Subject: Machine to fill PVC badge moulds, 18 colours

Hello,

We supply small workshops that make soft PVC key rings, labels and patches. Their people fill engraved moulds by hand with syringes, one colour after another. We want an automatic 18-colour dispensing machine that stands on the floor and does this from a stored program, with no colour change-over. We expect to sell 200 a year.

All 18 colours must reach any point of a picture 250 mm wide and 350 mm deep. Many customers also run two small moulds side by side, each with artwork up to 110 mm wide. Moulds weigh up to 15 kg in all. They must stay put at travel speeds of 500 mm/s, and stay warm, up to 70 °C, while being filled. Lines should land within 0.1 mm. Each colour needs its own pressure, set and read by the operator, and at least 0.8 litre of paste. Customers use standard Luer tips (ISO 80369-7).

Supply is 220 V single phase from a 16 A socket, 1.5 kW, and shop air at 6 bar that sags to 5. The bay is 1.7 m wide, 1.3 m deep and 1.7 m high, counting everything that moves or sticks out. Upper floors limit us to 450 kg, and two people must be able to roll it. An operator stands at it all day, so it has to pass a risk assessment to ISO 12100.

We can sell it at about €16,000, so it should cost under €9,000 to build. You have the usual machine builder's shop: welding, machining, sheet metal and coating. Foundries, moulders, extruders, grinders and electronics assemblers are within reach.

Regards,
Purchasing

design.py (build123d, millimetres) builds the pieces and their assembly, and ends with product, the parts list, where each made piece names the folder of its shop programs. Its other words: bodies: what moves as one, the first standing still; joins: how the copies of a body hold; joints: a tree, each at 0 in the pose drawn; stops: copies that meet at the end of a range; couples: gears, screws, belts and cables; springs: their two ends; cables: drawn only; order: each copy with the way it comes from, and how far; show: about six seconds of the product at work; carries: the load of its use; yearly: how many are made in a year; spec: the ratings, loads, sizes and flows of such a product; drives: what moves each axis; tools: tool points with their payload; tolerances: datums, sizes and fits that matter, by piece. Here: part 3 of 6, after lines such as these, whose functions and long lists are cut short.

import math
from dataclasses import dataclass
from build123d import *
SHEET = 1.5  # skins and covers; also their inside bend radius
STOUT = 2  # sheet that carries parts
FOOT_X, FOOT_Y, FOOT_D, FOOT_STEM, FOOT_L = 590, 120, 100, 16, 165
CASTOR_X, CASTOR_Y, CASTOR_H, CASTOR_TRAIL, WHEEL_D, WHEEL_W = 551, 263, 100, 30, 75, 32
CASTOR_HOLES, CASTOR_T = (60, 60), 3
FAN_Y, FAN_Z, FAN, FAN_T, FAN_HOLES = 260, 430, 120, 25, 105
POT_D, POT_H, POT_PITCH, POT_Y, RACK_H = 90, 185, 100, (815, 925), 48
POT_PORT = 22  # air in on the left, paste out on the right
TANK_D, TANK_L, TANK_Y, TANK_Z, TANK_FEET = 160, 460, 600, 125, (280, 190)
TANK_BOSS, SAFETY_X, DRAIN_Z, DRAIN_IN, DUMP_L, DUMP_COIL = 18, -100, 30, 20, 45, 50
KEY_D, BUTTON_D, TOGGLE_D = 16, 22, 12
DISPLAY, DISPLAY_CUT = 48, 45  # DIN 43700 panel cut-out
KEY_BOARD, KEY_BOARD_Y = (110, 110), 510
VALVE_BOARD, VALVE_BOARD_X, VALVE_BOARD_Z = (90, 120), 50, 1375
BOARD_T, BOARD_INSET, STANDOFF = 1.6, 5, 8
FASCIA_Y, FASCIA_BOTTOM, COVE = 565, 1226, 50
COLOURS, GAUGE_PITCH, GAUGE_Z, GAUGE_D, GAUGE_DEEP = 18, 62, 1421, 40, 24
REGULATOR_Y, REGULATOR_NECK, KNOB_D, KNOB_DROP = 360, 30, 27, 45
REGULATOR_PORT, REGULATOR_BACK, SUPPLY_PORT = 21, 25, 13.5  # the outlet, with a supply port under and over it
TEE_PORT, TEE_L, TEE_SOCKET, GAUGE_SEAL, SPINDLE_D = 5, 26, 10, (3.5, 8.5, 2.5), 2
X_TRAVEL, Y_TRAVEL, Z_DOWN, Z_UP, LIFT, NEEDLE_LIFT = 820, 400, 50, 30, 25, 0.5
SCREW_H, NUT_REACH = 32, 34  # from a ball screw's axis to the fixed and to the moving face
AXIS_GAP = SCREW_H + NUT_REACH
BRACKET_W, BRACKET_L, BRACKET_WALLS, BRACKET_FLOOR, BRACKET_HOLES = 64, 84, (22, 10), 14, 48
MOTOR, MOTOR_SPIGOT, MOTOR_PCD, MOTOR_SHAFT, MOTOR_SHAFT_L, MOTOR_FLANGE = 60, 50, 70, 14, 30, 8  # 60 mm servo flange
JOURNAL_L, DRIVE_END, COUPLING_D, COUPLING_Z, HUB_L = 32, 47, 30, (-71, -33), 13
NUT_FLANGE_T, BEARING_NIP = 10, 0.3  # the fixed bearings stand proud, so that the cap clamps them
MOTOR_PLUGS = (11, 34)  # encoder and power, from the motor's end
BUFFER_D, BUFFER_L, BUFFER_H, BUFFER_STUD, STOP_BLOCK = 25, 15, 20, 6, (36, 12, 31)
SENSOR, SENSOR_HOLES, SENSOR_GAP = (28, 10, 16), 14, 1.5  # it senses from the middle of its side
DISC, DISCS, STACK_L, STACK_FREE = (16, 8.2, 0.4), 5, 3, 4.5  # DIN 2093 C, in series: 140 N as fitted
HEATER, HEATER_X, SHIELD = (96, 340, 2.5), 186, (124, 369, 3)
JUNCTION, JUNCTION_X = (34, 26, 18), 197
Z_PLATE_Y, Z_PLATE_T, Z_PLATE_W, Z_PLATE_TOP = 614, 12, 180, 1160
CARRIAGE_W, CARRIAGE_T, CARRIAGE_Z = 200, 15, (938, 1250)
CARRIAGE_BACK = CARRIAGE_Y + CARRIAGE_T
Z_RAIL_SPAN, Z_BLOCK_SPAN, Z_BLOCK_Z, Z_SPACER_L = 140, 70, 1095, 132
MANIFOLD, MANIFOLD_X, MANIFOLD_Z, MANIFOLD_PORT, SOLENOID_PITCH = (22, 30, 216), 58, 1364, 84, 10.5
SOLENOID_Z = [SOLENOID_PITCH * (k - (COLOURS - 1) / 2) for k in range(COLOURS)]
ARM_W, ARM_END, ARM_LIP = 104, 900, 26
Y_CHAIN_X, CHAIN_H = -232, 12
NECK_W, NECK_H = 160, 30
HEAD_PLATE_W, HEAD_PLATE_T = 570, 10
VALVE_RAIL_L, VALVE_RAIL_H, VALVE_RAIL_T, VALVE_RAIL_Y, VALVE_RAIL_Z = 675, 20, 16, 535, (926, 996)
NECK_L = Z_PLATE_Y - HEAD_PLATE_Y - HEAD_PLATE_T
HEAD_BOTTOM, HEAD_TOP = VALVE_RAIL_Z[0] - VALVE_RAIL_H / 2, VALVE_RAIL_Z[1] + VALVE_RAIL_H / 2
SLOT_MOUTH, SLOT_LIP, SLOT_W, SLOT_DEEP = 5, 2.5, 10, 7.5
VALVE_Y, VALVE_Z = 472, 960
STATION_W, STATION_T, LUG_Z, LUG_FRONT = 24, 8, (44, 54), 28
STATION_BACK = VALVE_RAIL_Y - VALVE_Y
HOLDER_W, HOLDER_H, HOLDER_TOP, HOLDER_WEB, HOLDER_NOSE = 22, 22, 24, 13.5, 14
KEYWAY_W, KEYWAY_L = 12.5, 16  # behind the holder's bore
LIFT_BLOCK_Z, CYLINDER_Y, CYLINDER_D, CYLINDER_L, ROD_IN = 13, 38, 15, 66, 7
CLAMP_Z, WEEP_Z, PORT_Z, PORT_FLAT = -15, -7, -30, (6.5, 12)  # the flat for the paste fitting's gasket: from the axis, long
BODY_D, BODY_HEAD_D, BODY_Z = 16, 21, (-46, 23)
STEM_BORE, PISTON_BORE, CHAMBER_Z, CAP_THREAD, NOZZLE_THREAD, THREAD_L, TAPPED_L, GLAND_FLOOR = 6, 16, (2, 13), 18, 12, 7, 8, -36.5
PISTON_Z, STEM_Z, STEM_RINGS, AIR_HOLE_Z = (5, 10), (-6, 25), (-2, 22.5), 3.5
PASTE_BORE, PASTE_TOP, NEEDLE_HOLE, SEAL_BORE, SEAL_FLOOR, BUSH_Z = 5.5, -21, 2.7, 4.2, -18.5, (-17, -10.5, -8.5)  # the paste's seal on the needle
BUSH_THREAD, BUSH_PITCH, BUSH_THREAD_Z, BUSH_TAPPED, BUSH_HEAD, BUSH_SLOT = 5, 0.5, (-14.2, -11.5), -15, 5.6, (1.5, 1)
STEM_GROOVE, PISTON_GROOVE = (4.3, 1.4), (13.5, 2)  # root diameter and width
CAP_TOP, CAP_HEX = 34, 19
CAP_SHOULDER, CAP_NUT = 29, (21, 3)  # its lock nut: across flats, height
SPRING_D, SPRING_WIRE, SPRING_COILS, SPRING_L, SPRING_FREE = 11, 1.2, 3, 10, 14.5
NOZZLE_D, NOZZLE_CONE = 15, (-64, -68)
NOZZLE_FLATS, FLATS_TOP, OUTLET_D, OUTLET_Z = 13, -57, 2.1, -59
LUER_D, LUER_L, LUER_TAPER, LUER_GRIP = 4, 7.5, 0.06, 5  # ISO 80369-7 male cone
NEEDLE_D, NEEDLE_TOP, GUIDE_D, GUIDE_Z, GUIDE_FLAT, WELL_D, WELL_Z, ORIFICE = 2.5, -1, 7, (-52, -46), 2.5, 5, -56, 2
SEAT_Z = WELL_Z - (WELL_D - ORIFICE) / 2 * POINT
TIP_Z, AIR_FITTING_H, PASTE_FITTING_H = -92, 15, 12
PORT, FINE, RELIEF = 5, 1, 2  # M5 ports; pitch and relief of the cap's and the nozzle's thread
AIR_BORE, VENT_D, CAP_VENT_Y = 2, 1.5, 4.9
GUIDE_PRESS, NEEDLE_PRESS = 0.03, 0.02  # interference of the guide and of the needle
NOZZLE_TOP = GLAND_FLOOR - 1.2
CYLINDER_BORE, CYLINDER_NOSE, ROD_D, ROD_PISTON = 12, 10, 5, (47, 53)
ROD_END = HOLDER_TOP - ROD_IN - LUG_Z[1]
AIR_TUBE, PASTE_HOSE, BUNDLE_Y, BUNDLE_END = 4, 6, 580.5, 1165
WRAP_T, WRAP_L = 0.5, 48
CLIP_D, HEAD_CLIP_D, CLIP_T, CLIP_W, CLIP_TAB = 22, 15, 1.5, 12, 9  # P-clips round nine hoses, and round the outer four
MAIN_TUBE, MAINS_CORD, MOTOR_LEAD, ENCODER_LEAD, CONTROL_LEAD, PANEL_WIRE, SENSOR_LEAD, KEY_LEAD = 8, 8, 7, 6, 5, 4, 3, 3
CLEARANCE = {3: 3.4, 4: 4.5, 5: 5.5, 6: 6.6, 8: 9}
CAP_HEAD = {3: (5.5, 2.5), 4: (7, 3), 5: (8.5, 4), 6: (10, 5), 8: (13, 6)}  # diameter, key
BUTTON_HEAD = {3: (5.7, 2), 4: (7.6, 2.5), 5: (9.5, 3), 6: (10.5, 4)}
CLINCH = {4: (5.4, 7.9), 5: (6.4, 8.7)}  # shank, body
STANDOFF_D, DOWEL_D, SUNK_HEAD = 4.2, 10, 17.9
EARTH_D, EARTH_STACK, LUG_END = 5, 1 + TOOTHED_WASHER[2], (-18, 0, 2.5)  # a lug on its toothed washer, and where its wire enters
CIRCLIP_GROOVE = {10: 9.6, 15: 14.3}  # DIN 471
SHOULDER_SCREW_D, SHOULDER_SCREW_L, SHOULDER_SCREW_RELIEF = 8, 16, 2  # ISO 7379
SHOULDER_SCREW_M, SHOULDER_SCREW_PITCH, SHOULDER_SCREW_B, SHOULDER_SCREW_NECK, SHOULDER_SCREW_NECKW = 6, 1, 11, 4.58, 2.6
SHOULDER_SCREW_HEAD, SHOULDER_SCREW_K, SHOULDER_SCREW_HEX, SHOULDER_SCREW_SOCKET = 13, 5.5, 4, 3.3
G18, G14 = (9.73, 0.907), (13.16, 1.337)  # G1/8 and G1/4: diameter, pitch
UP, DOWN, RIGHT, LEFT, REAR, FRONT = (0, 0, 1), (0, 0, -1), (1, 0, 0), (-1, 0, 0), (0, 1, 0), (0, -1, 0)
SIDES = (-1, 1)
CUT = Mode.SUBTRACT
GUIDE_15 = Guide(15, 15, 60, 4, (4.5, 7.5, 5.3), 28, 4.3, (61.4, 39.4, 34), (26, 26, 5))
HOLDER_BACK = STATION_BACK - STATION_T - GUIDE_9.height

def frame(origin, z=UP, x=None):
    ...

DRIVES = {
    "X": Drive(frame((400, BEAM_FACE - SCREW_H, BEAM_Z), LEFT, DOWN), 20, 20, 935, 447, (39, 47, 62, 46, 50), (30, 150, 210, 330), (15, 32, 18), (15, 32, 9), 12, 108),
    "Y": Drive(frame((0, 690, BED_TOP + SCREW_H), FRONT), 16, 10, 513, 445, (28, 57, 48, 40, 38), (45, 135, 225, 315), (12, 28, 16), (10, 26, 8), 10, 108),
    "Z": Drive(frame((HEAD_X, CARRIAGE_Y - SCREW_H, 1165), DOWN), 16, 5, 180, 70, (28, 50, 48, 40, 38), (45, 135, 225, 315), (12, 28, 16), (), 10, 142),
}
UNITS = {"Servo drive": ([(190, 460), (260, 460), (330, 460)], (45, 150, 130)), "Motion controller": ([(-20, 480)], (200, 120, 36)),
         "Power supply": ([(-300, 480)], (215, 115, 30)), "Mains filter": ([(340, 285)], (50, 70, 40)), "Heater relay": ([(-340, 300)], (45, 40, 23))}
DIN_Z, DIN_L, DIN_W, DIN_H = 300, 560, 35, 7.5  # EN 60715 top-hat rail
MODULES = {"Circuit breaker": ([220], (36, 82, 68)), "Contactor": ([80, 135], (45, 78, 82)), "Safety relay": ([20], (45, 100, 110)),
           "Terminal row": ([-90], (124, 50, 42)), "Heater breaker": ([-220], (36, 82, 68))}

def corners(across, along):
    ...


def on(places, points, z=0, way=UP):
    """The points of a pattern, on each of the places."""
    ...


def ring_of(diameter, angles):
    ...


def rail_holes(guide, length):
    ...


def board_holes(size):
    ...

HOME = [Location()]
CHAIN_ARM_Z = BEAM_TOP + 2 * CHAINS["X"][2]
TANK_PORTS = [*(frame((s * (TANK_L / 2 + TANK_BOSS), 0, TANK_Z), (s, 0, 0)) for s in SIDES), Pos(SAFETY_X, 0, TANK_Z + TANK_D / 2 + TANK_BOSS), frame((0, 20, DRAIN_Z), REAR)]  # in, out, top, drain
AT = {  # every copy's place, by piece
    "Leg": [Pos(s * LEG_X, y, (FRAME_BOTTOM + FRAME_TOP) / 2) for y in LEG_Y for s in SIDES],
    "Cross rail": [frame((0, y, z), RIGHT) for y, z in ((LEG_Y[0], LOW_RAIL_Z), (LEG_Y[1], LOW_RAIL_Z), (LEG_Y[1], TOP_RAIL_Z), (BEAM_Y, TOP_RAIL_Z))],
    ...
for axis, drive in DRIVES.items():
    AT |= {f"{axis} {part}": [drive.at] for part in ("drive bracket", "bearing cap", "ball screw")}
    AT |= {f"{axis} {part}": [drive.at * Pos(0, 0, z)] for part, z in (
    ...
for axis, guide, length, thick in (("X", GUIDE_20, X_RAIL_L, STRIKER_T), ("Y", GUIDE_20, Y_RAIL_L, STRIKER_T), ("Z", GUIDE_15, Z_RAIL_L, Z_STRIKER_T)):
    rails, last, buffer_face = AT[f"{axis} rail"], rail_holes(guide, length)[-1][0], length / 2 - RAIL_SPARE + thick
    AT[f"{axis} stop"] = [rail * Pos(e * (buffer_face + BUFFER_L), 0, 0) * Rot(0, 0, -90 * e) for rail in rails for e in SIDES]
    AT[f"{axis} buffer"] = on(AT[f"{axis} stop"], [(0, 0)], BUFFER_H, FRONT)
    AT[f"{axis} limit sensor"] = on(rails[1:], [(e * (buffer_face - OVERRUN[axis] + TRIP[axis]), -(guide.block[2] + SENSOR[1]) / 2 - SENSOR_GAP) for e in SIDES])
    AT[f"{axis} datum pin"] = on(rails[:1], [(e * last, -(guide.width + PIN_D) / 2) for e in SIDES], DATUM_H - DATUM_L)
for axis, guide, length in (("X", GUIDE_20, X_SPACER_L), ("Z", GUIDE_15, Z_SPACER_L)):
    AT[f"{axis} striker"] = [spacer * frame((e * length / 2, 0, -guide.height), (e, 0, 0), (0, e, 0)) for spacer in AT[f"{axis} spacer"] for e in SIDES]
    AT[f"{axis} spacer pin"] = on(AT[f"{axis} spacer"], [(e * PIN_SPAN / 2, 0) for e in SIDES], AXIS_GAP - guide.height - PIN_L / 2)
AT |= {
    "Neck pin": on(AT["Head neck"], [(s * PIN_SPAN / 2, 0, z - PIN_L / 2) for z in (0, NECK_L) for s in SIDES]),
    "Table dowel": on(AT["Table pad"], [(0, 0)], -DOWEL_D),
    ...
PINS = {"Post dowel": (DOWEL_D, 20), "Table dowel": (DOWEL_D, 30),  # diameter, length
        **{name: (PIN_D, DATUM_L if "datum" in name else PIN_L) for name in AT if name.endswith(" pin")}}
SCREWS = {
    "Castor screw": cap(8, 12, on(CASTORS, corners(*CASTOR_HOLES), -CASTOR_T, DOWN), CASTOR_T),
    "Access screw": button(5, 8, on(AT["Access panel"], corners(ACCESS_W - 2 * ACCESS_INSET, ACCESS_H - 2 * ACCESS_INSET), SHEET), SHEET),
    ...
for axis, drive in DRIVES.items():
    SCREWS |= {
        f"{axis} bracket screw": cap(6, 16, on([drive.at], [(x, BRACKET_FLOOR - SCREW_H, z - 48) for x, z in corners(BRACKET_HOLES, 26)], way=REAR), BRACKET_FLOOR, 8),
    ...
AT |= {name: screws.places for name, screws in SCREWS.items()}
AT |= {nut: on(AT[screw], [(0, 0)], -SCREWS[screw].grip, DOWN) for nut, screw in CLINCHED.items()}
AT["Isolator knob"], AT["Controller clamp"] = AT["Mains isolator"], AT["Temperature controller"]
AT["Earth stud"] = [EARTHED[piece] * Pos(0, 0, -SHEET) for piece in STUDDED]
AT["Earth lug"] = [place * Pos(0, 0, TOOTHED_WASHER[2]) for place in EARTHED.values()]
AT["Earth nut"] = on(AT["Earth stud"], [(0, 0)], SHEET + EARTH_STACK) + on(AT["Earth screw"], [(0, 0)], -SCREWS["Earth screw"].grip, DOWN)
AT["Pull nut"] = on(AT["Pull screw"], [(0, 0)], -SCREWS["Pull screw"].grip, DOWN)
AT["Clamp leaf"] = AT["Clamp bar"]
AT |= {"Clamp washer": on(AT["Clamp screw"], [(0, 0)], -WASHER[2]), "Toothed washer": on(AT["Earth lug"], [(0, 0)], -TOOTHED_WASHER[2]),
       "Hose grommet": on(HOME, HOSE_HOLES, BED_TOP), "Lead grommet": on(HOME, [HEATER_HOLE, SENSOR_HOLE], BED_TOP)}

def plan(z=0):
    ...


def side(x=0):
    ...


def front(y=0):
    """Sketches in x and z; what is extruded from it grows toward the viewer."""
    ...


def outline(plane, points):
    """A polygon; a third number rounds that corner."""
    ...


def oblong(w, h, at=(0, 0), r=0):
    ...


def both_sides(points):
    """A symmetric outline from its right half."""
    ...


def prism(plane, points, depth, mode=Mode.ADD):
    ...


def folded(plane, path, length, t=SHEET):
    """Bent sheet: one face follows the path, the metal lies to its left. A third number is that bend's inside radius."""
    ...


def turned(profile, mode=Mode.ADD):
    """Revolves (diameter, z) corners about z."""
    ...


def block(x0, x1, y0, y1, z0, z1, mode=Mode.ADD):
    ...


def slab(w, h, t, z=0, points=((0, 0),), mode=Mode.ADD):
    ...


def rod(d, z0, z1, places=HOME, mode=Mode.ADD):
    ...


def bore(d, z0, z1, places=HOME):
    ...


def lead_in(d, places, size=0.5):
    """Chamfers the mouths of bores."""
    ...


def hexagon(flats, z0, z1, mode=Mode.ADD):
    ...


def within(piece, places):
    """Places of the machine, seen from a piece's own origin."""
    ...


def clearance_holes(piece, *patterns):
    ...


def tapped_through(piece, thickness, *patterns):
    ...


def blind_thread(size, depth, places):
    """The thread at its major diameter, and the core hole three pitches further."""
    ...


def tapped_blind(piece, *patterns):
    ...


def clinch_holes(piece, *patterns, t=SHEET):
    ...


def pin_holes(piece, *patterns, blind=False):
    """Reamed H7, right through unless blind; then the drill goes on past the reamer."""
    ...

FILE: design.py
def make_carriage_plate():
    with BuildPart() as plate:
        prism(plan(), oblong(CARRIAGE_W, CARRIAGE_Z[1] - CARRIAGE_Z[0], r=4), CARRIAGE_T)
        clearance_holes("Carriage plate", "Carriage screw", "X housing screw")
        tapped_through("Carriage plate", CARRIAGE_T, "Z rail screw", "Z bracket screw", "Z stop screw", "Z sensor screw", "Manifold plate screw")
        tapped_blind("Carriage plate", "Fork screw")
        pin_holes("Carriage plate", "X spacer pin", "Z datum pin", "Z drive pin")
    return plate.part


def make_manifold_plate():
    top = MANIFOLD_Z + MANIFOLD[2] / 2 + 2 - CARRIAGE_Z[1]
    with BuildPart() as plate:
        prism(plan(), both_sides([(ARM_W / 2, -55, 5), (CARRIAGE_W / 2, 10, 5), (CARRIAGE_W / 2, top, 5)]), STOUT)
        prism(plan(), oblong(86, 28, (0, top - 22), 5), STOUT, CUT)  # way for the motor's leads
        bore(MAIN_TUBE + 4, 0, STOUT, within("Manifold plate", on(AT["Solenoid manifold"], [(0, 0, e * MANIFOLD_PORT) for e in SIDES], way=REAR)))
        clearance_holes("Manifold plate", "Manifold plate screw")
        clinch_holes("Manifold plate", "Manifold screw", t=STOUT)
        bore(STANDOFF_D, 0, STOUT, within("Manifold plate", AT["Valve board standoff"]))
    return plate.part


def make_chain_arm():
    reach = ARM_END - CARRIAGE_BACK - STOUT
    with BuildPart() as arm:  # the paste hoses hang from its lip, behind the beam
        folded(side(-ARM_W / 2), [(reach, -ARM_LIP), (reach, 0), (0, 0), (0, CARRIAGE_Z[1] - 55 - CHAIN_ARM_Z)], ARM_W, STOUT)
        clearance_holes("Chain arm", "Manifold plate screw")
        clinch_holes("Chain arm", "Arm chain screw", "Arm clip screw", t=STOUT)
    return arm.part


def make_tube_fork():
    tip = FASCIA_Y + 4 - CARRIAGE_BACK
    with BuildPart() as fork:  # reaches round the Z motor and gathers the air tubes over the front cover
        prism(plan(), both_sides([(14, tip + 30, 3), (14, tip, 2), (24, tip, 2), (54, tip + 50, 10), (54, -0.5, 3)]), STOUT)
        prism(plan(), oblong(MOTOR + 24, MOTOR + 4, (0, -CARRIAGE_T - SCREW_H), 2), STOUT, CUT)
        clearance_holes("Tube fork", "Fork screw")
    return fork.part


def make_z_spacer():
    with BuildPart() as spacer:
        slab(Z_SPACER_L, GUIDE_15.block[2] + 2, AXIS_GAP - GUIDE_15.height)
        clearance_holes("Z spacer", "Z plate screw")
        tapped_blind("Z spacer", "Z striker screw")
        pin_holes("Z spacer", "Z spacer pin")
    return spacer.part


def make_z_plate():
    with BuildPart() as plate:
        prism(plan(), oblong(Z_PLATE_W, Z_PLATE_TOP - HEAD_BOTTOM, r=4), Z_PLATE_T)
        clearance_holes("Z plate", "Z plate screw", "Z housing screw")
        tapped_through("Z plate", Z_PLATE_T, "Neck screw")
        tapped_blind("Z plate", "Z clip screw")
        pin_holes("Z plate", "Z spacer pin", "Neck pin")
    return plate.part


def make_head_neck():
    with BuildPart() as neck:  # passes under the front cover, and holds the head 35 clear of the walls
        slab(NECK_W, NECK_H, NECK_L)
        clearance_holes("Head neck", "Neck screw")
        pin_holes("Head neck", "Neck pin", blind=True)
    return neck.part


def make_head_plate():
    with BuildPart() as plate:
        prism(plan(), oblong(HEAD_PLATE_W, HEAD_TOP - HEAD_BOTTOM, r=3), HEAD_PLATE_T)
        clearance_holes("Head plate", "Neck screw", "Valve rail screw")
        tapped_through("Head plate", HEAD_PLATE_T, "Head clip screw")
        pin_holes("Head plate", "Neck pin")
    return plate.part


def valve_rail_section():
    half = [(SLOT_DEEP, SLOT_W / 2), (SLOT_LIP, SLOT_W / 2), (SLOT_LIP, SLOT_MOUTH / 2), (0, SLOT_MOUTH / 2), (0, VALVE_RAIL_H / 2), (VALVE_RAIL_T, VALVE_RAIL_H / 2)]
    return half + [(y, -z) for y, z in reversed(half)]


def make_valve_rail():
    with BuildPart() as rail:  # the stations slide in its slot to suit the mould: as set, all 18 reach a field 283 wide; closed up to a pitch of 25, one of 395
        prism(side(-VALVE_RAIL_L / 2), valve_rail_section(), VALVE_RAIL_L)
        tapped_through("Valve rail", VALVE_RAIL_T - SLOT_DEEP, "Valve rail screw")
    return rail.part


# ---------------------------------------------------------------- a station and its valve
def make_station_bracket():
    web, low = STATION_BACK - STATION_T, HEAD_BOTTOM - VALVE_Z
    with BuildPart() as bracket:
        prism(side(-STATION_W / 2), [(web, low), (STATION_BACK, low), (STATION_BACK, LUG_Z[1]), (LUG_FRONT, LUG_Z[1]), (LUG_FRONT, LUG_Z[0]), (web, LUG_Z[0])], STATION_W)
        bore(CYLINDER_NOSE, *LUG_Z, [Pos(0, CYLINDER_Y, 0)])  # M10 x 1
        clearance_holes("Station bracket", "Station screw")  # a ball-end key reaches them between two valves
        tapped_through("Station bracket", STATION_T, "Lift rail screw")
    return bracket.part


def make_valve_holder():
    web, nose = HOLDER_BACK - HOLDER_WEB, HOLDER_NOSE
    with BuildPart() as holder:
        prism(side(-HOLDER_W / 2), [(-nose, -HOLDER_H), (HOLDER_BACK, -HOLDER_H), (HOLDER_BACK, HOLDER_TOP), (web, HOLDER_TOP), (web, 0), (-nose, 0)], HOLDER_W)
        bore(BODY_D, -HOLDER_H, 0)
        lead_in(BODY_D, HOME)
        with BuildSketch():  # the paste fitting passes, so that one screw frees the valve
            with Locations((0, KEYWAY_L / 2)):
                SlotCenterToCenter(KEYWAY_L, KEYWAY_W, rotation=90)
        extrude(amount=-HOLDER_H, mode=CUT)
        bore(SCREWS["Valve clamp screw"].size, 0, nose, [frame((0, 0, CLAMP_Z), FRONT)])
        bore(3.4, 0, nose, [frame((0, 0, WEEP_Z), FRONT)])  # shows what the valve weeps
        blind_thread(ROD_D, ROD_IN + 2, [Pos(0, CYLINDER_Y, HOLDER_TOP)])
        clearance_holes("Valve holder", "Holder screw")
    return holder.part


def body_profile():
    (low, top), shank = BODY_Z, BODY_D - 0.04
    return [(shank - 1, low), (shank, low + 0.5), (shank, 0), (BODY_HEAD_D, 0), (BODY_HEAD_D, top - 0.5), (BODY_HEAD_D - 1, top)]

def make_valve_body():
    low, top = BODY_Z
    with BuildPart() as body:
        turned([(0, low), *body_profile(), (0, top)])
        bore(NEEDLE_HOLE, low, top)
        bore(PASTE_BORE, low, PASTE_TOP)
        for d, floor, reamed, stock in ((SEAL_BORE, SEAL_FLOOR, SEAL_FLOOR + 0.4, 0.1), (STEM_BORE, BUSH_Z[1], BUSH_Z[2], 0.2)):
            bore(d - stock, floor, top)
            bore(d, reamed, top)
        bore(BUSH_THREAD, BUSH_TAPPED, top)
        bore(BUSH_THREAD - BUSH_PITCH, BUSH_TAPPED - 1, top)
        bore(NOZZLE_THREAD, low, low + TAPPED_L)
        bore(NOZZLE_THREAD - FINE, low, GLAND_FLOOR)
        bore(PISTON_BORE, CHAMBER_Z[0], top)
        bore(CAP_THREAD - FINE, CHAMBER_Z[1], top)
        bore(CAP_THREAD, top - TAPPED_L, top)
        lead_in(PISTON_BORE, [Pos(0, 0, CHAMBER_Z[1])])
        lead_in(STEM_BORE, [Pos(0, 0, CHAMBER_Z[0])])
        for s in SIDES:  # the port's flat, and one opposite for a spanner
            block(-BODY_D, BODY_D, s * PORT_FLAT[0], s * BODY_D, PORT_Z - PORT_FLAT[1] / 2, PORT_Z + PORT_FLAT[1] / 2, CUT)
        bore(PORT, 0, BODY_D, [frame((0, 0, PORT_Z), REAR)])
        bore(VENT_D, 0, BODY_D, [frame((0, 0, WEEP_Z), FRONT)])  # between the paste's seal and the air's
    return body.part


def bush_profile():
    """From the nose up to the thread's relief."""
    nose, (start, end) = SEAL_BORE - 0.1, BUSH_THREAD_Z
    return [(nose, BUSH_Z[0]), (nose, start), (BUSH_THREAD, start + 0.45), (BUSH_THREAD, end)]


def make_seal_bush():
    (low, shoulder, top), root = BUSH_Z, BUSH_THREAD - 1.5 * BUSH_PITCH
    with BuildPart() as bush:  # a screwed gland: holds the needle's ring in its pocket, and comes out with a screwdriver
        turned([(NEEDLE_HOLE, low), *bush_profile(), (root, BUSH_THREAD_Z[1]), (root, shoulder), (BUSH_HEAD, shoulder), (BUSH_HEAD, top), (NEEDLE_HOLE, top)])
        slab(BUSH_SLOT[0], STEM_BORE, BUSH_SLOT[1], top - BUSH_SLOT[1], mode=CUT)
    return bush.part


def nozzle_profile():
    """From the tip to the shoulder."""
    low, end = BODY_Z[0], NOZZLE_CONE[1] - LUER_L
    return [(LUER_D, end), (LUER_D + LUER_TAPER * LUER_L, NOZZLE_CONE[1]), (7, NOZZLE_CONE[1]), (NOZZLE_D, NOZZLE_CONE[0]), (NOZZLE_D, low)]


def nozzle_spigot():
    """From the face that squeezes the ring down to the thread's relief."""
    root = NOZZLE_THREAD - 1.5 * FINE
    return [(root, NOZZLE_TOP), (root, BODY_Z[0] + THREAD_L), (NOZZLE_THREAD, BODY_Z[0] + THREAD_L - 0.75), (NOZZLE_THREAD, BODY_Z[0] + RELIEF)]


def make_valve_nozzle():
    low, root = BODY_Z[0], NOZZLE_THREAD - 1.5 * FINE
    with BuildPart() as nozzle:
        turned([(0, NOZZLE_CONE[1] - LUER_L), *nozzle_profile(), (root, low), (root, low + RELIEF), *nozzle_spigot()[::-1], (0, NOZZLE_TOP)])
        bore(GUIDE_D, GUIDE_Z[0], NOZZLE_TOP)
        bore(GUIDE_D - 0.2, GUIDE_Z[0] - 1, NOZZLE_TOP)
        turned([(0, low), (WELL_D, low), (WELL_D, WELL_Z), (ORIFICE, SEAT_Z), (0, SEAT_Z)], CUT)
        bore(ORIFICE, OUTLET_Z, low)  # reamed with the guide's bore; the needle shuts on its rim
        bore(OUTLET_D, TIP_Z, OUTLET_Z)
        for s in SIDES:  # flats, for a socket from below
            block(-NOZZLE_D, NOZZLE_D, s * NOZZLE_FLATS / 2, s * NOZZLE_D, TIP_Z, FLATS_TOP, CUT)
    return nozzle.part


def guide_section():
    return ring_of(4 * GUIDE_FLAT, (90, 210, 330))


def make_needle_guide():
    d = GUIDE_D + GUIDE_PRESS
    with BuildPart() as guide:
        turned([(0, GUIDE_Z[0]), (d - 0.6, GUIDE_Z[0]), (d, GUIDE_Z[0] + 0.3), (d, GUIDE_Z[1]), (0, GUIDE_Z[1])])
        prism(plan(GUIDE_Z[0]), guide_section(), GUIDE_Z[1] - GUIDE_Z[0], Mode.INTERSECT)  # the paste passes three flats
        bore(NEEDLE_D + 0.1, *GUIDE_Z)
    return guide.part


def needle_profile():
    d = NEEDLE_D + NEEDLE_PRESS
    return [(1, SEAT_Z - (ORIFICE - 1) / 2), (d, SEAT_Z + (d - ORIFICE) / 2), (d, NEEDLE_TOP - 0.3), (d - 0.6, NEEDLE_TOP)]


def make_valve_needle():
    profile = needle_profile()
    with BuildPart() as needle:
        turned([(0, profile[0][1]), *profile, (0, NEEDLE_TOP)])
    return needle.part


def piston_profile():
    (low, top), stem, disc = STEM_Z, STEM_BORE - 0.06, PISTON_BORE - 0.1
    return [(stem - 1, low), (stem, low + 0.5), (stem, PISTON_Z[0]), (disc, PISTON_Z[0]), (disc, PISTON_Z[1]), (stem, PISTON_Z[1]), (stem, top - 0.3), (stem - 0.6, top)]


def make_valve_piston():
    with BuildPart() as piston:
        turned([(0, STEM_Z[0]), *piston_profile(), (0, STEM_Z[1])])
        for z, (root, w) in [*((z, STEM_GROOVE) for z in STEM_RINGS), (sum(PISTON_Z) / 2, PISTON_GROOVE)]:
            turned([(root, z - w / 2), (PISTON_BORE, z - w / 2), (PISTON_BORE, z + w / 2), (root, z + w / 2)], CUT)
        bore(AIR_BORE, AIR_HOLE_Z - 0.5, STEM_Z[1])  # air comes down the stem, and out under the disc
        bore(VENT_D, -STEM_BORE, STEM_BORE, [frame((0, 0, AIR_HOLE_Z), FRONT)])
        bore(NEEDLE_D, STEM_Z[0], NEEDLE_TOP)
        bore(NEEDLE_D - 0.1, STEM_Z[0], NEEDLE_TOP + 1)
    return piston.part


def cap_profile():
    """From the sleeve that stops the piston up to the thread's relief."""
    sleeve, low, start = PISTON_BORE - 0.2, PISTON_Z[1] + NEEDLE_LIFT, BODY_Z[1] - THREAD_L
    return [(sleeve, low), (sleeve, start), (CAP_THREAD, start + 1.1), (CAP_THREAD, CAP_SHOULDER - RELIEF)]


def make_valve_cap():
    top, root = CAP_SHOULDER, CAP_THREAD - 1.5 * FINE
    with BuildPart() as lid:  # sets the needle's lift: down onto the piston, half a turn back, and locked
        hexagon(CAP_HEX, top, CAP_TOP)
        turned([(CAP_HEX - 1, CAP_TOP), (CAP_HEX + 5, CAP_TOP), (CAP_HEX + 5, CAP_TOP - 3)], CUT)
        turned([(0, PISTON_Z[1] + NEEDLE_LIFT), *cap_profile(), (root, top - RELIEF), (root, top), (0, top)])
        bore(SPRING_D + 0.6, PISTON_Z[1], PISTON_Z[1] + SPRING_L)
        bore(STEM_BORE, PISTON_Z[1], STEM_Z[1] + 1)
        bore(STEM_BORE - 0.2, PISTON_Z[1], STEM_Z[1] + 2)
        lead_in(STEM_BORE, [frame((0, 0, PISTON_Z[1] + SPRING_L), DOWN)])
        bore(PORT, PISTON_Z[1], CAP_TOP)
        bore(VENT_D, PISTON_Z[1], CAP_TOP, [Pos(0, CAP_VENT_Y, 0)])  # vents the spring's room
    return lid.part


def make_cap_lock_nut():
    return make_nut(CAP_THREAD, *CAP_NUT)


def make_valve_spring():
    with BuildPart() as spring:
        rod(SPRING_D, 0, SPRING_L)
        bore(SPRING_D - 2 * SPRING_WIRE, 0, SPRING_L)
    return spring.part


# ---------------------------------------------------------------- boards
def bare_board(size):
    with BuildPart() as board:
        slab(*size, BOARD_T)
        bore(3.2, 0, BOARD_T, on(HOME, board_holes(size)))
    return board.part


def make_key_board():
    return bare_board(KEY_BOARD)


def make_valve_board():
    return bare_board(VALVE_BOARD)


# ---------------------------------------------------------------- bought: fasteners and seals
def make_screw(name):
    screws = SCREWS[name]
    d, length = screws.size, screws.length
    shank = [(0, -length), (0.78 * d, -length), (d, 0.11 * d - length)]
    with BuildPart() as screw:
        if screws.standard == "ISO4762":
            (head, key), top = CAP_HEAD[d], d
            turned([*shank, (d, 0), (head, 0), (head, 0.9 * top), (0.9 * head, top), (0, top)])
        elif screws.standard == "ISO7380":
            (head, key), top = BUTTON_HEAD[d], 0.55 * d
            turned([*shank, (d, 0), (head, 0), (head, 0.15 * top), (0.9 * head, 0.4 * top), (0.45 * head, top), (0, top)])
        else:
            key, top = 5, 0
            turned([*shank, (d, (d - SUNK_HEAD) / 2), (SUNK_HEAD, 0), (0, 0)])
        hexagon(key, top - 0.4 * d, top, CUT)
    return screw.part


def make_nut(d, flats, height):
    with BuildPart() as nut:
        hexagon(flats, 0, height)
        bore(d, 0, height)
    return nut.part


def make_ring(d, outside, z0, z1):
    with BuildPart() as ring:
        rod(outside, z0, z1)
        bore(d, z0, z1)
    return ring.part


def make_clinch_nut(size):
    with BuildPart() as nut:
        rod(CLINCH[size][1], 0, 2)
        rod(CLINCH[size][0], -0.9, 0)
        bore(size, -0.9, 2)
    return nut.part


def make_earth_stud():
    with BuildPart() as stud:
        turned([(0, 0), (EARTH_D, 0), (EARTH_D, 9.4), (EARTH_D - 1.2, 10), (0, 10)])
    return stud.part


def make_slot_nut():
    with BuildPart() as nut:
        slab(14, SLOT_W - 0.5, 4)
        bore(SCREWS["Station screw"].size, 0, 4)
    return nut.part


def make_dowel(name):
    d, length = PINS[name]
    with BuildPart() as dowel:
        rod(d, 0, length)
        chamfer(dowel.edges().filter_by(GeomType.CIRCLE), 0.08 * d)
    return dowel.part


def make_shoulder_screw_screw():
    down = (Align.CENTER, Align.CENTER, Align.MAX)
    with BuildPart() as screw:
        with Locations((0, 0, SHOULDER_SCREW_L + SHOULDER_SCREW_K)):
            Cylinder(SHOULDER_SCREW_HEAD / 2, SHOULDER_SCREW_K, align=down)
        chamfer(screw.edges().group_by(Axis.Z)[-1], 0.04 * SHOULDER_SCREW_HEAD)
        with BuildSketch(Plane.XY.offset(SHOULDER_SCREW_L + SHOULDER_SCREW_K)):
            RegularPolygon(SHOULDER_SCREW_HEX / 2, 6, major_radius=False)
        extrude(amount=-SHOULDER_SCREW_SOCKET, mode=Mode.SUBTRACT)
        with Locations((0, 0, SHOULDER_SCREW_L)):
            Cylinder(0.47 * SHOULDER_SCREW_D, SHOULDER_SCREW_RELIEF, align=down)
        with Locations((0, 0, SHOULDER_SCREW_L - SHOULDER_SCREW_RELIEF)):
            Cylinder(SHOULDER_SCREW_D / 2, SHOULDER_SCREW_L - SHOULDER_SCREW_RELIEF, align=down)  # the ground shoulder
        chamfer(screw.edges().group_by(Axis.Z)[0], 0.03 * SHOULDER_SCREW_D)
        Cylinder(SHOULDER_SCREW_NECK / 2, SHOULDER_SCREW_NECKW, align=down)
        with Locations((0, 0, -SHOULDER_SCREW_NECKW)):
            Cylinder(SHOULDER_SCREW_M / 2, SHOULDER_SCREW_B - SHOULDER_SCREW_NECKW, align=down)  # the thread, at its major diameter
        chamfer(screw.edges().group_by(Axis.Z)[0], 0.6 * SHOULDER_SCREW_PITCH)
    return screw.part


def make_table_spring():
    outside, inside, t = DISC
    rise = STACK_L / DISCS
    with BuildPart() as stack:
        for k in range(DISCS):
            (low, high), z = (outside, inside) if k % 2 == 0 else (inside, outside), k * rise
            flat = math.copysign(1, high - low)
            turned([(low, z), (low + flat, z), (high, z + rise - t), (high, z + rise), (high - flat, z + rise), (low, z + t)])
    return stack.part


def make_washer(d, outside, t):
    return make_ring(d, outside, 0, t)


def make_grommet(hole):
    with BuildPart() as grommet:
        turned([(hole - 5, -1.5), (hole + 2, -1.5, 0.7), (hole + 2, 0), (hole, 0), (hole, SHEET), (hole + 4, SHEET), (hole + 4, SHEET + 1, 0.7), (hole - 5, SHEET + 1)])
    return grommet.part


def make_o_ring(d, cord):
    with BuildPart() as ring:
        Torus((d + cord) / 2, cord / 2)
    return ring.part


# ---------------------------------------------------------------- bought: guides, screws, bearings and motors
def rail_section(guide, play=0):
    w, waist, h = guide.width / 2 + play, guide.width * 0.37 + play, guide.rail_h
    return both_sides([(w, -play), (w, h * 0.45), (waist, h * 0.58), (waist, h * 0.68), (w, h * 0.8), (w, h + play)])


def make_rail(guide, length):
    hole, head, deep = guide.counterbore
    with BuildPart() as rail:
        prism(side(-length / 2), rail_section(guide), length)
        with Locations(*on(HOME, rail_holes(guide, length), guide.rail_h)):
            CounterBoreHole(hole / 2, head / 2, deep)
    return rail.part


def make_block(guide):
    (length, steel, w), h = guide.block, guide.height - guide.gap
    with BuildPart() as runner:
        slab(steel, w, h, guide.gap)
        slab(length, w * 0.97, h * 0.95, guide.gap)  # end caps and wipers
        prism(side(-length / 2), rail_section(guide, 0.1), length, CUT)
        bore(guide.screw, -guide.holes[2], 0, on(HOME, corners(*guide.holes[:2]), guide.height))
    return runner.part


def make_ball_screw(drive):
    with BuildPart() as screw:
        rod(drive.d, 0, drive.length)
        rod(drive.bearing[0], -JOURNAL_L, 0)
        rod(drive.drive_end, -DRIVE_END, 0)
        if drive.end_bearing:
            d, _, w = drive.end_bearing
            rod(d, 0, drive.length + w)
            rod(CIRCLIP_GROOVE[d], 0, drive.length + w + 1.1)
            rod(d, drive.length + w + 1.1, drive.length + w + 4)
        end = screw.part.bounding_box().max.Z
        hexagon(5, end - 6, end, CUT)  # a key holds it while the lock nut is tightened
    return screw.part


def make_ball_nut(drive):
    body, length, flange, flats, circle = drive.nut
    with BuildPart() as nut:
        rod(flange, -NUT_FLANGE_T, 0)
        slab(flange, flats, NUT_FLANGE_T, -NUT_FLANGE_T, mode=Mode.INTERSECT)
        rod(body - 0.03, 0, length - NUT_FLANGE_T)
        bore(drive.d, -NUT_FLANGE_T, length)
        bore(CLEARANCE[5], -NUT_FLANGE_T, 0, on(HOME, ring_of(circle, drive.bolt_angles)))
    return nut.part


def make_bearing_ring(bearing, outer):
    d, outside, w = bearing
    race = (d + outside) / 2 - 1 + 0.06 * outer
    ridge, ends = w / 5 + 0.02 * outer, outside if outer else d
    with BuildPart() as ring:
        turned([(ends, 0), (race, 0), (race, w / 2 - ridge), (race + 3, w / 2 - ridge), (race + 3, w / 2 + ridge), (race, w / 2 + ridge), (race, w), (ends, w)])
    return ring.part


def make_spacer_ring(drive):
    """Brings the lock nut out of the bracket's wall, to where a spanner takes it."""
    d, _, w = drive.bearing
    return make_ring(d, d + 6, 0, BRACKET_WALLS[0] - w)


def make_lock_nut(drive):
    d = drive.bearing[0]
    with BuildPart() as nut:
        rod(d + 6, -1, 0)  # bears on the spacer ring only
        hexagon(d + 7, -8, -1)
        bore(d, -8, 0)
    return nut.part


def make_circlip(drive):
    d = drive.end_bearing[0]
    with BuildPart() as clip:
        rod(d + 4, 0, 1)
        bore(CIRCLIP_GROOVE[d], 0, 1)
        block(-1, 1, 0, d, 0, 1, CUT)
    return clip.part


def make_coupling(axis):
    length = COUPLING_Z[1] - COUPLING_Z[0]
    with BuildPart() as coupling:
        rod(COUPLING_D - 4, 0, length)
        for z in (0, length - HUB_L):  # two slit hubs
            rod(COUPLING_D, z, z + HUB_L)
            block(0, COUPLING_D, -0.5, 0.5, z, z + HUB_L, CUT)
        for z in (HUB_L, length - HUB_L - 1):
            block(-4, COUPLING_D, -0.5, COUPLING_D, z, z + 1, CUT)
        bore(MOTOR_SHAFT, 0, length / 2)
        bore(DRIVES[axis].drive_end, 0, length)
        clearance_holes(f"{axis} coupling", f"{axis} coupling screw")
        tapped_through(f"{axis} coupling", COUPLING_D / 2, f"{axis} coupling screw")
    return coupling.part


def make_servo_motor(drive):
    half, end = MOTOR / 2, -drive.motor_l
    with BuildPart() as motor:
        prism(plan(-MOTOR_FLANGE), oblong(MOTOR, MOTOR, r=4), MOTOR_FLANGE)
        prism(plan(end + 22), both_sides([(half - 17, -half), (half, 17 - half), (half, half - 17), (half - 17, half)]), -end - 22)
        rod(MOTOR - 4, end, 0)  # the encoder's cap
        rod(MOTOR_SPIGOT - 0.03, 0, 3)
        for z in MOTOR_PLUGS:
            block(half - 4, half + 10, -8, 8, end + z - 8, end + z + 8)
        bore(MOTOR_SHAFT + 0.1, end + 8, 3)
        bore(33, end + 29.95, -14.95)
        bore(CLEARANCE[5], -MOTOR_FLANGE, 0, on(HOME, ring_of(MOTOR_PCD, (45, 135, 225, 315))))
    return motor.part


def make_servo_rotor(drive):
    with BuildPart() as rotor:
        rod(MOTOR_SHAFT, 10 - drive.motor_l, MOTOR_SHAFT_L)
        rod(32, 30 - drive.motor_l, -15)
    return rotor.part


def make_buffer():
    with BuildPart() as buffer:
        rod(BUFFER_D, 0, BUFFER_L)
        rod(BUFFER_STUD, -STOP_BLOCK[1], 0)
    return buffer.part


def make_limit_sensor():
    with BuildPart() as sensor:
        slab(*SENSOR)
        bore(CLEARANCE[3], 0, SENSOR[2], on(HOME, [(e * SENSOR_HOLES / 2, 0) for e in SIDES]))
    return sensor.part


def make_chain_end(chain, holes):
    """The end bracket with the first two links."""
    t, w, _ = chain
    with BuildPart() as end:
        block(0, 18, -w / 2, w / 2, 0, 2)
        for y in (2 - w / 2, w / 2):
            prism(front(y), [(0, 0), (18, 0), (18, 4), (0, CHAIN_H + t / 2)], 2)
            for k in range(2):
                prism(front(y), oblong(1.7 * t, t, (-t * (0.6 + 1.4 * k), CHAIN_H), 0.4 * t), 2)
        for z in (CHAIN_H - t / 2 - 1, CHAIN_H + t / 2 - 0.2):
            slab(t / 2, w, 1.2, z, [(-t * (0.6 + 1.4 * k), 0) for k in range(2)])
        bore(CLEARANCE[4], 0, 2, on(HOME, [(9, s * holes) for s in SIDES]))
    return end.part


# ---------------------------------------------------------------- bought: air and paste
def make_lift_cylinder():
    with BuildPart() as cylinder:
        rod(CYLINDER_D, 0, 12)
        rod(CYLINDER_D - 1, 0, CYLINDER_L)
        rod(CYLINDER_D, CYLINDER_L - 9, CYLINDER_L)
        rod(CYLINDER_NOSE, LUG_Z[0] - LUG_Z[1], 0)
        bore(CYLINDER_BORE, ROD_PISTON[0] - LIFT, ROD_PISTON[1])
        bore(ROD_D + 0.1, LUG_Z[0] - LUG_Z[1], ROD_PISTON[0])
        bore(2.5, 0, CYLINDER_L)
        bore(PORT, CYLINDER_L - 5, CYLINDER_L)
    return cylinder.part


def make_lift_rod():
    with BuildPart() as plunger:
        rod(CYLINDER_BORE - 0.1, *ROD_PISTON)
        rod(ROD_D, ROD_END, ROD_PISTON[0])
    return plunger.part


def make_fitting(tube, height):
    with BuildPart() as fitting:
        rod(PORT, -4, 0)
        hexagon(tube + 4, 0, 4)
        rod(tube + 3.6, 4, height - 2)
        rod(tube + 2, 4, height)
        rod(tube + 4, height - 1, height)
        bore(tube, 4, height)
        bore(2.5, -4, 4)
    return fitting.part


def make_throttle_fitting():
    needle = [frame((0, 0, AIR_FITTING_H / 2), REAR)]
    with BuildPart() as fitting:  # its needle sets the lift's speed
        add(make_fitting(AIR_TUBE, AIR_FITTING_H))
        rod(6, 3, 7, needle)
        rod(3, 7, 10, needle)
        rod(5, 10, 12, needle)
    return fitting.part


def make_hose_clip(d):
    loop = [frame((d / 2 + CLIP_TAB, 0, d / 2 + CLIP_T), REAR)]
    with BuildPart() as clip:
        block(-CLIP_W / 2, d / 2 + CLIP_TAB, -CLIP_W / 2, CLIP_W / 2, 0, CLIP_T)
        rod(d + 2 * CLIP_T - 0.2, -CLIP_W / 2, CLIP_W / 2, loop)
        bore(d, -CLIP_W / 2, CLIP_W / 2, loop)
        bore(CLEARANCE[5], 0, CLIP_T)
    return clip.part


def make_tube_wrap():
    across = 6 * AIR_TUBE
    with BuildPart() as wrap:  # holds the 36 air tubes together where they pass behind the fascia; its spiral seam is left out
        prism(plan(), oblong(across + 2 * WRAP_T, across + 2 * WRAP_T, r=AIR_TUBE / 2 + WRAP_T), WRAP_L)
        prism(plan(), oblong(across, across, r=AIR_TUBE / 2), WRAP_L, CUT)
    return wrap.part


def make_dispensing_tip():
    mouth, d = NOZZLE_CONE[1] - LUER_L + LUER_GRIP, LUER_D + LUER_TAPER * LUER_GRIP
    floor = mouth - LUER_L
    with BuildPart() as tip:
        turned([(d, mouth), (7.5, mouth), (7.5, mouth - 1), (6, mouth - 1), (5.5, floor - 1), (2.6, floor - 5), (1.2, floor - 5),
                (1.2, TIP_Z), (0.8, TIP_Z), (0.8, floor - 3), (d - LUER_TAPER * LUER_L, floor)])
    return tip.part


def make_gauge():
    with BuildPart() as gauge:
        turned([(0, -GAUGE_DEEP), (GAUGE_D, -GAUGE_DEEP), (GAUGE_D, 0), (GAUGE_D + 4, 0), (GAUGE_D + 4, 6, 2), (GAUGE_D - 4, 6), (GAUGE_D - 4, 3), (0, 3)])
        rod(G18[0], -GAUGE_DEEP - 11, -GAUGE_DEEP)
        rod(SPINDLE_D, 3, 6)
        bore(3, -GAUGE_DEEP - 11, -GAUGE_DEEP)
    return gauge.part


def make_gauge_dial():
    with BuildPart() as dial:
        rod(GAUGE_D - 4, 3, 4)
        bore(SPINDLE_D + 1, 3, 4)
        with Locations((0, 0, 4)), PolarLocations(GAUGE_D / 2 - 5, 11, -45, 297):
            Box(3, 0.7, 0.6, mode=CUT)
    return dial.part


def make_gauge_pointer():
    with BuildPart() as pointer:
        prism(plan(4), both_sides([(1.2, -7), (0.3, 13)]), 0.6)
        rod(4, 4, 6)
        bore(SPINDLE_D, 4, 6)
    return pointer.part


def make_gauge_tee():
    ports = on(HOME, [(0, s * TEE_PORT) for s in SIDES])
    with BuildPart() as tee:  # the gauge's stub squeezes a washer on its socket's floor by a fifth
        hexagon(14, 0, TEE_SOCKET + 2)
        rod(11, TEE_SOCKET + 1, TEE_L, ports)
        bore(G18[0], 0, TEE_SOCKET)
        bore(AIR_BORE, 0, TEE_SOCKET + 4)
        slab(AIR_BORE, 2 * TEE_PORT, AIR_BORE, TEE_SOCKET + 3, mode=CUT)
        bore(AIR_TUBE, TEE_SOCKET + 4, TEE_L, ports)
    return tee.part


def make_regulator():
    low, outlet, high = (frame((0, REGULATOR_BACK, REGULATOR_PORT + k * SUPPLY_PORT), REAR) for k in (-1, 0, 1))
    with BuildPart() as regulator:  # all ports face back, so that each comes out alone
        prism(plan(), oblong(40, 40, r=6), 2 * REGULATOR_PORT)
        rod(REGULATOR_NECK, -10, 0)
        turned([(0, -KNOB_DROP), (KNOB_D, -KNOB_DROP, 2), (KNOB_D, 0), (0, 0)])
        with Locations((0, 0, 12 - KNOB_DROP)), PolarLocations(KNOB_D / 2, 10):
            Box(1.6, 2, 28, mode=CUT)  # the knob's flutes
        for tube, ports in ((MAIN_TUBE, [low, high]), (AIR_TUBE, [outlet])):
            rod(tube + 5, -10, 0, ports)
            bore(tube, -10, 0, ports)
    return regulator.part


def make_paste_pot():
    ports = on(HOME, [(s * POT_PORT, 0) for s in SIDES], POT_H)
    with BuildPart() as pot:  # vented at its own cock, which leaves its regulator set, and lifted out at the rear opening to be filled; the screw lid is one with it
        turned([(0, 0), (POT_D, 0, 6), (POT_D, POT_H - 22), (POT_D + 6, POT_H - 22), (POT_D + 6, POT_H, 3), (0, POT_H)])
        bore(POT_D - 4, 3, POT_H - 10)
        rod(12, 0, 16, ports)
        block(-POT_PORT - 2, -POT_PORT + 2, 0, 26, POT_H + 6, POT_H + 10)  # the cock's lever
        rod(12, 0, 16, [Pos(0, -POT_PORT, POT_H)])  # relief valve
        rod(8, 8 - POT_H, 0, ports[1:])  # dip tube
        bore(AIR_TUBE, 8 - POT_H, 16, ports[:1])
        bore(PASTE_HOSE, 8 - POT_H, 16, ports[1:])
    return pot.part


def make_air_tank():
    with BuildPart() as tank:
        for x in (-TANK_FEET[0] / 2, TANK_FEET[0] / 2):
            slab(30, TANK_FEET[1] + 20, 3, 0, [(x, 0)])
            slab(3, TANK_D * 0.6, TANK_Z, 0, [(x, 0)])
        rod(20, -TANK_BOSS - 4, 0, TANK_PORTS)
        slab(22, 22, TANK_Z - DRAIN_Z, DRAIN_Z - 11)  # the drain's elbow
        for wall, mode in ((0, Mode.ADD), (2, CUT)):
            shell = both_sides([(TANK_L / 2 - wall, TANK_Z), (TANK_L / 2 - wall, TANK_Z + TANK_D / 2 - wall, 50 - wall)])
            revolve(outline(Plane.XZ, shell), Axis((0, 0, TANK_Z), RIGHT), mode=mode)
        bore(MAIN_TUBE, -TANK_BOSS - 4, 0, TANK_PORTS)
        bore(MAIN_TUBE - 2, DRAIN_Z, TANK_Z)
        bore(G14[0], -11, 0, TANK_PORTS[1:3])
        bore(CLEARANCE[5], 0, 3, on(HOME, corners(*TANK_FEET)))
    return tank.part


def make_safety_valve():
    with BuildPart() as valve:
        rod(G14[0], -9, 0)
        hexagon(17, 0, 10)
        rod(14, 10, 38)
        bore(6, -9, 10)
    return valve.part


def make_dump_valve():
    with BuildPart() as valve:
        rod(G14[0], -9, 0)
        slab(30, 30, DUMP_L)
        block(-11, 11, 15, DUMP_COIL, 8, DUMP_L - 8)  # coil
        rod(14, 15, 40, [frame((0, 0, DUMP_L / 2), FRONT)])  # silencer
        bore(MAIN_TUBE, -9, DUMP_L)
    return valve.part


def make_air_shut_off_valve():
    upright = [frame((0, 0, 22), REAR)]
    with BuildPart() as valve:
        slab(44, 40, 44)
        rod(34, 20, 30, upright)
        block(-17, 17, 30, 44, 18, 26)  # the knob's wing, with an eye for a padlock
        bore(7, 18, 26, [Pos(9, 37, 0)])
        bore(MAIN_TUBE, 0, 22, [frame((0, 0, 26), RIGHT)])
        bore(MAIN_TUBE, 20, 44)
        tapped_through("Air shut-off valve", 8, "Shut-off screw")
    return valve.part


def make_drain_cock():
    with BuildPart() as cock:
        rod(20, -9, 0)
        hexagon(24, 0, 5)
        rod(16, -DRAIN_IN, 35)
        block(-2, 2, 7, 16, 10, 30)  # lever
        bore(MAIN_TUBE, -DRAIN_IN, 15)
        bore(MAIN_TUBE, 25, 35)
    return cock.part


def make_air_filter_regulator():
    upright = [frame((0, 0, 22), REAR)]
    with BuildPart() as unit:
        slab(44, 40, 44)
        rod(30, 20, 60, upright)
        rod(36, -85, -20, upright)
        rod(10, -98, -85, upright)  # drain
        bore(MAIN_TUBE, -22, 22, [frame((0, 0, 26), RIGHT)])
        tapped_through("Air filter regulator", 8, "Filter screw")
    return unit.part


def make_solenoid_manifold():
    w, deep, length = MANIFOLD
    with BuildPart() as manifold:
        block(-w / 2, w / 2, -deep, 0, -length / 2, length / 2)
        with Locations(*[(w / 2 + 15, -deep / 2 - 1, z) for z in SOLENOID_Z]):
            Box(30, deep - 4, SOLENOID_PITCH - 0.5)
        bore(AIR_TUBE, -8, 0, on(HOME, [(0, -deep, z) for z in SOLENOID_Z], way=FRONT))
        bore(MAIN_TUBE, -12, 0, on(HOME, [(0, 0, e * MANIFOLD_PORT) for e in SIDES], way=REAR))
        clearance_holes("Solenoid manifold", "Manifold screw")
    return manifold.part


def make_manifold_plug():
    with BuildPart() as plug:  # ends the air line
        turned([(0, -12), (MAIN_TUBE - 2, -12), (MAIN_TUBE, -11), (MAIN_TUBE, 10), (MAIN_TUBE + 2, 10), (MAIN_TUBE + 2, 18, 1), (0, 18)])
    return plug.part


# ---------------------------------------------------------------- bought: electrics
def make_unit(name):
    """A unit on the electrical plate: case, two lugs, cooling slots and two rows of terminals."""
    w, h, deep = UNITS[name][1]
    with BuildPart() as unit:
        slab(w, h, deep)
        slab(20, h + 24, 3)
        slab(w - 8, 10, 8, deep, [(0, s * (h / 2 - 9)) for s in SIDES])
        slab(2, h / 2 - 14, 2, deep - 2, [(x, 0) for x in range(8 - w // 2, w // 2 - 6, 8)], CUT)
        clearance_holes(name, "Unit screw")
    return unit.part


def make_din_rail():
    half = DIN_W / 2
    with BuildPart() as rail:
        prism(side(-DIN_L / 2), both_sides([(half - 4, 0), (half - 4, DIN_H - 1), (half, DIN_H - 1), (half, DIN_H), (half - 5, DIN_H), (half - 5, 1)]), DIN_L)
        clearance_holes("DIN rail", "DIN rail screw")
    return rail.part


def make_module(name):
    (w, h, deep), half = MODULES[name][1], DIN_W / 2
    with BuildPart() as module:  # its two barbs snap behind the rail
        prism(side(-w / 2), both_sides([(half, 0), (half, -1), (half - 0.6, -1), (half, -3), (half + 2, -3), (half + 2, 0), (h / 2, 0), (h / 2, deep - 16), (22, deep - 16), (22, deep)]), w)
    return module.part


def make_fan():
    with BuildPart() as fan:
        prism(plan(), oblong(FAN, FAN, r=6), FAN_T)
        bore(FAN - 5, 0, FAN_T)
        rod(42, 2, FAN_T)
        slab(FAN - 2, 5, 3, FAN_T - 3)
        with Locations((0, 0, 11)), PolarLocations(37, 7):
            Box(36, 24, 1.5, rotation=(35, 0, 0))
        tapped_through("Fan", FAN_T, "Fan screw")
    return fan.part


def make_mains_isolator():
    with BuildPart() as switch:
        slab(48, 60, 50, -SHEET - 50)
        rod(8, -SHEET, 8)
        tapped_through("Mains isolator", 8, "Isolator screw")
    return switch.part


def make_isolator_knob():
    with BuildPart() as knob:
        rod(36, 0.5, 10)
        prism(plan(10), oblong(10, 34, r=3), 14)
        bore(8, 0, 8)
    return knob.part


def make_gland():
    with BuildPart() as gland:
        rod(20, -9, 0)
        hexagon(24, 0, 5)
        turned([(0, 5), (22, 5), (22, 24, 5), (0, 24)])
        bore(8, -9, 24)
    return gland.part


def make_key_button():
    with BuildPart() as key:
        turned([(0, -24), (KEY_D - 2, -24), (KEY_D - 2, -15), (KEY_D, -15), (KEY_D, 0), (KEY_D + 2, 0), (KEY_D, 2), (12.6, 2), (12.6, 1), (12, 1), (12, 2.3), (0, 2.3)])
        slab(0.5, 2.8, 5, -29, [(s * 4, 0) for s in SIDES])
    return key.part


def make_toggle_switch():
    with BuildPart() as toggle:
        turned([(0, -26), (TOGGLE_D, -26), (TOGGLE_D, 0), (18, 0), (18, 2), (10, 2), (10, 8), (3, 8), (5, 24, 2), (0, 24)])
    return toggle.part


def panel_barrel(collar, height):
    """What the 22 mm controls share: a collar on the panel, a threaded barrel and contacts behind it."""
    rod(collar, 0, height)
    rod(BUTTON_D, -13, 0)
    slab(15, 15, 25, -38)


def make_selector_switch():
    with BuildPart() as selector:
        panel_barrel(40, 1)
        rod(26, 0, 8)
        prism(plan(8), oblong(7, 25, r=3), 11)
    return selector.part


def make_button_body():
    with BuildPart() as body:
        panel_barrel(29.5, 11)
    return body.part


def make_start_button_cap():
    with BuildPart() as lens:
        turned([(0, 11), (24, 11), (24, 16, 2), (0, 16)])
    return lens.part


def make_emergency_stop_head():
    with BuildPart() as head:
        turned([(0, 11), (22, 11), (22, 20), (38, 24), (38, 33, 5), (0, 35)])
    return head.part


def make_usb_socket():
    with BuildPart() as socket:
        panel_barrel(26, 2.5)
        slab(12.5, 5.1, 10, -7.5, mode=CUT)  # USB type A
    return socket.part


def make_temperature_controller():
    with BuildPart() as controller:
        prism(plan(), oblong(DISPLAY, DISPLAY, r=2), 8)
        slab(DISPLAY_CUT - 0.6, DISPLAY_CUT - 0.6, 70, -70)
        prism(side(-6), both_sides([(DISPLAY_CUT / 2 - 0.3, -SHEET - 11), (DISPLAY_CUT / 2 + 0.1, -SHEET - 8)]), 12)  # barbs for the clamp
        slab(38, 24, 0.6, 7.4, [(0, 7)], CUT)
        slab(6, 5, 0.8, 8, [(10 * (k - 1.5), -15) for k in range(4)])
    return controller.part


def make_controller_clamp():
    with BuildPart() as clamp:
        slab(DISPLAY + 4, DISPLAY + 4, 8, -SHEET - 8)
        slab(DISPLAY_CUT - 0.6, DISPLAY_CUT - 0.6, 8, -SHEET - 8, mode=CUT)
    return clamp.part


def make_heater_mat():
    with BuildPart() as mat:
        slab(*HEATER)
        clearance_holes("Heater mat", "Shield screw")
    return mat.part


def make_heater_junction_box():
    with BuildPart() as case:
        prism(plan(), oblong(*JUNCTION[:2], r=2), JUNCTION[2])
        bore(5, -4, 0, [frame((0, JUNCTION[1] / 2, JUNCTION[2] / 2), REAR)])  # the cut-out's reset
        clearance_holes("Heater junction box", "Junction screw")
    return case.part

def make_earth_lug():
    with BuildPart() as lug:
        rod(10, 0, 1)
        block(-16, 0, -2.5, 2.5, 0, 1)
        block(-18, -9, -2.5, 2.5, 0, 5)
        bore(5.3, 0, 1)
    return lug.part


# ---------------------------------------------------------------- bought: cabinet fittings
def make_levelling_foot():
    with BuildPart() as foot:
        turned([(0, 0), (FOOT_D, 0), (FOOT_D, 9, 4), (36, 22), (0, 22)])
        hexagon(22, 22, 32)
        rod(FOOT_STEM, 22, FOOT_L)
    return foot.part


def make_castor_fork():
    axle, cheek = WHEEL_D / 2 - CASTOR_H, WHEEL_W / 2 + 0.5
    with BuildPart() as fork:
        prism(plan(-CASTOR_T), oblong(CASTOR_HOLES[0] + 16, CASTOR_HOLES[1] + 16, r=6), CASTOR_T)
        rod(50, -18, 0)
        for x in (-cheek - CASTOR_T, cheek):
            prism(side(x), [(14, -16), (-16, -16), (-CASTOR_TRAIL - 12, axle - 10, 6), (10 - CASTOR_TRAIL, axle - 10, 6)], CASTOR_T)
        rod(10, -cheek - 6, cheek + 6, [frame((0, -CASTOR_TRAIL, axle), RIGHT)])
        bore(CLEARANCE[8], -CASTOR_T, 0, on(HOME, corners(*CASTOR_HOLES)))
    return fork.part


def make_castor_wheel():
    axle = [frame((0, -CASTOR_TRAIL, WHEEL_D / 2 - CASTOR_H), RIGHT)]
    with BuildPart() as wheel:
        rod(WHEEL_D, -WHEEL_W / 2, WHEEL_W / 2, axle)
        fillet(wheel.edges().filter_by(GeomType.CIRCLE), 5)
        bore(10.1, -WHEEL_W / 2, WHEEL_W / 2, axle)
    return wheel.part
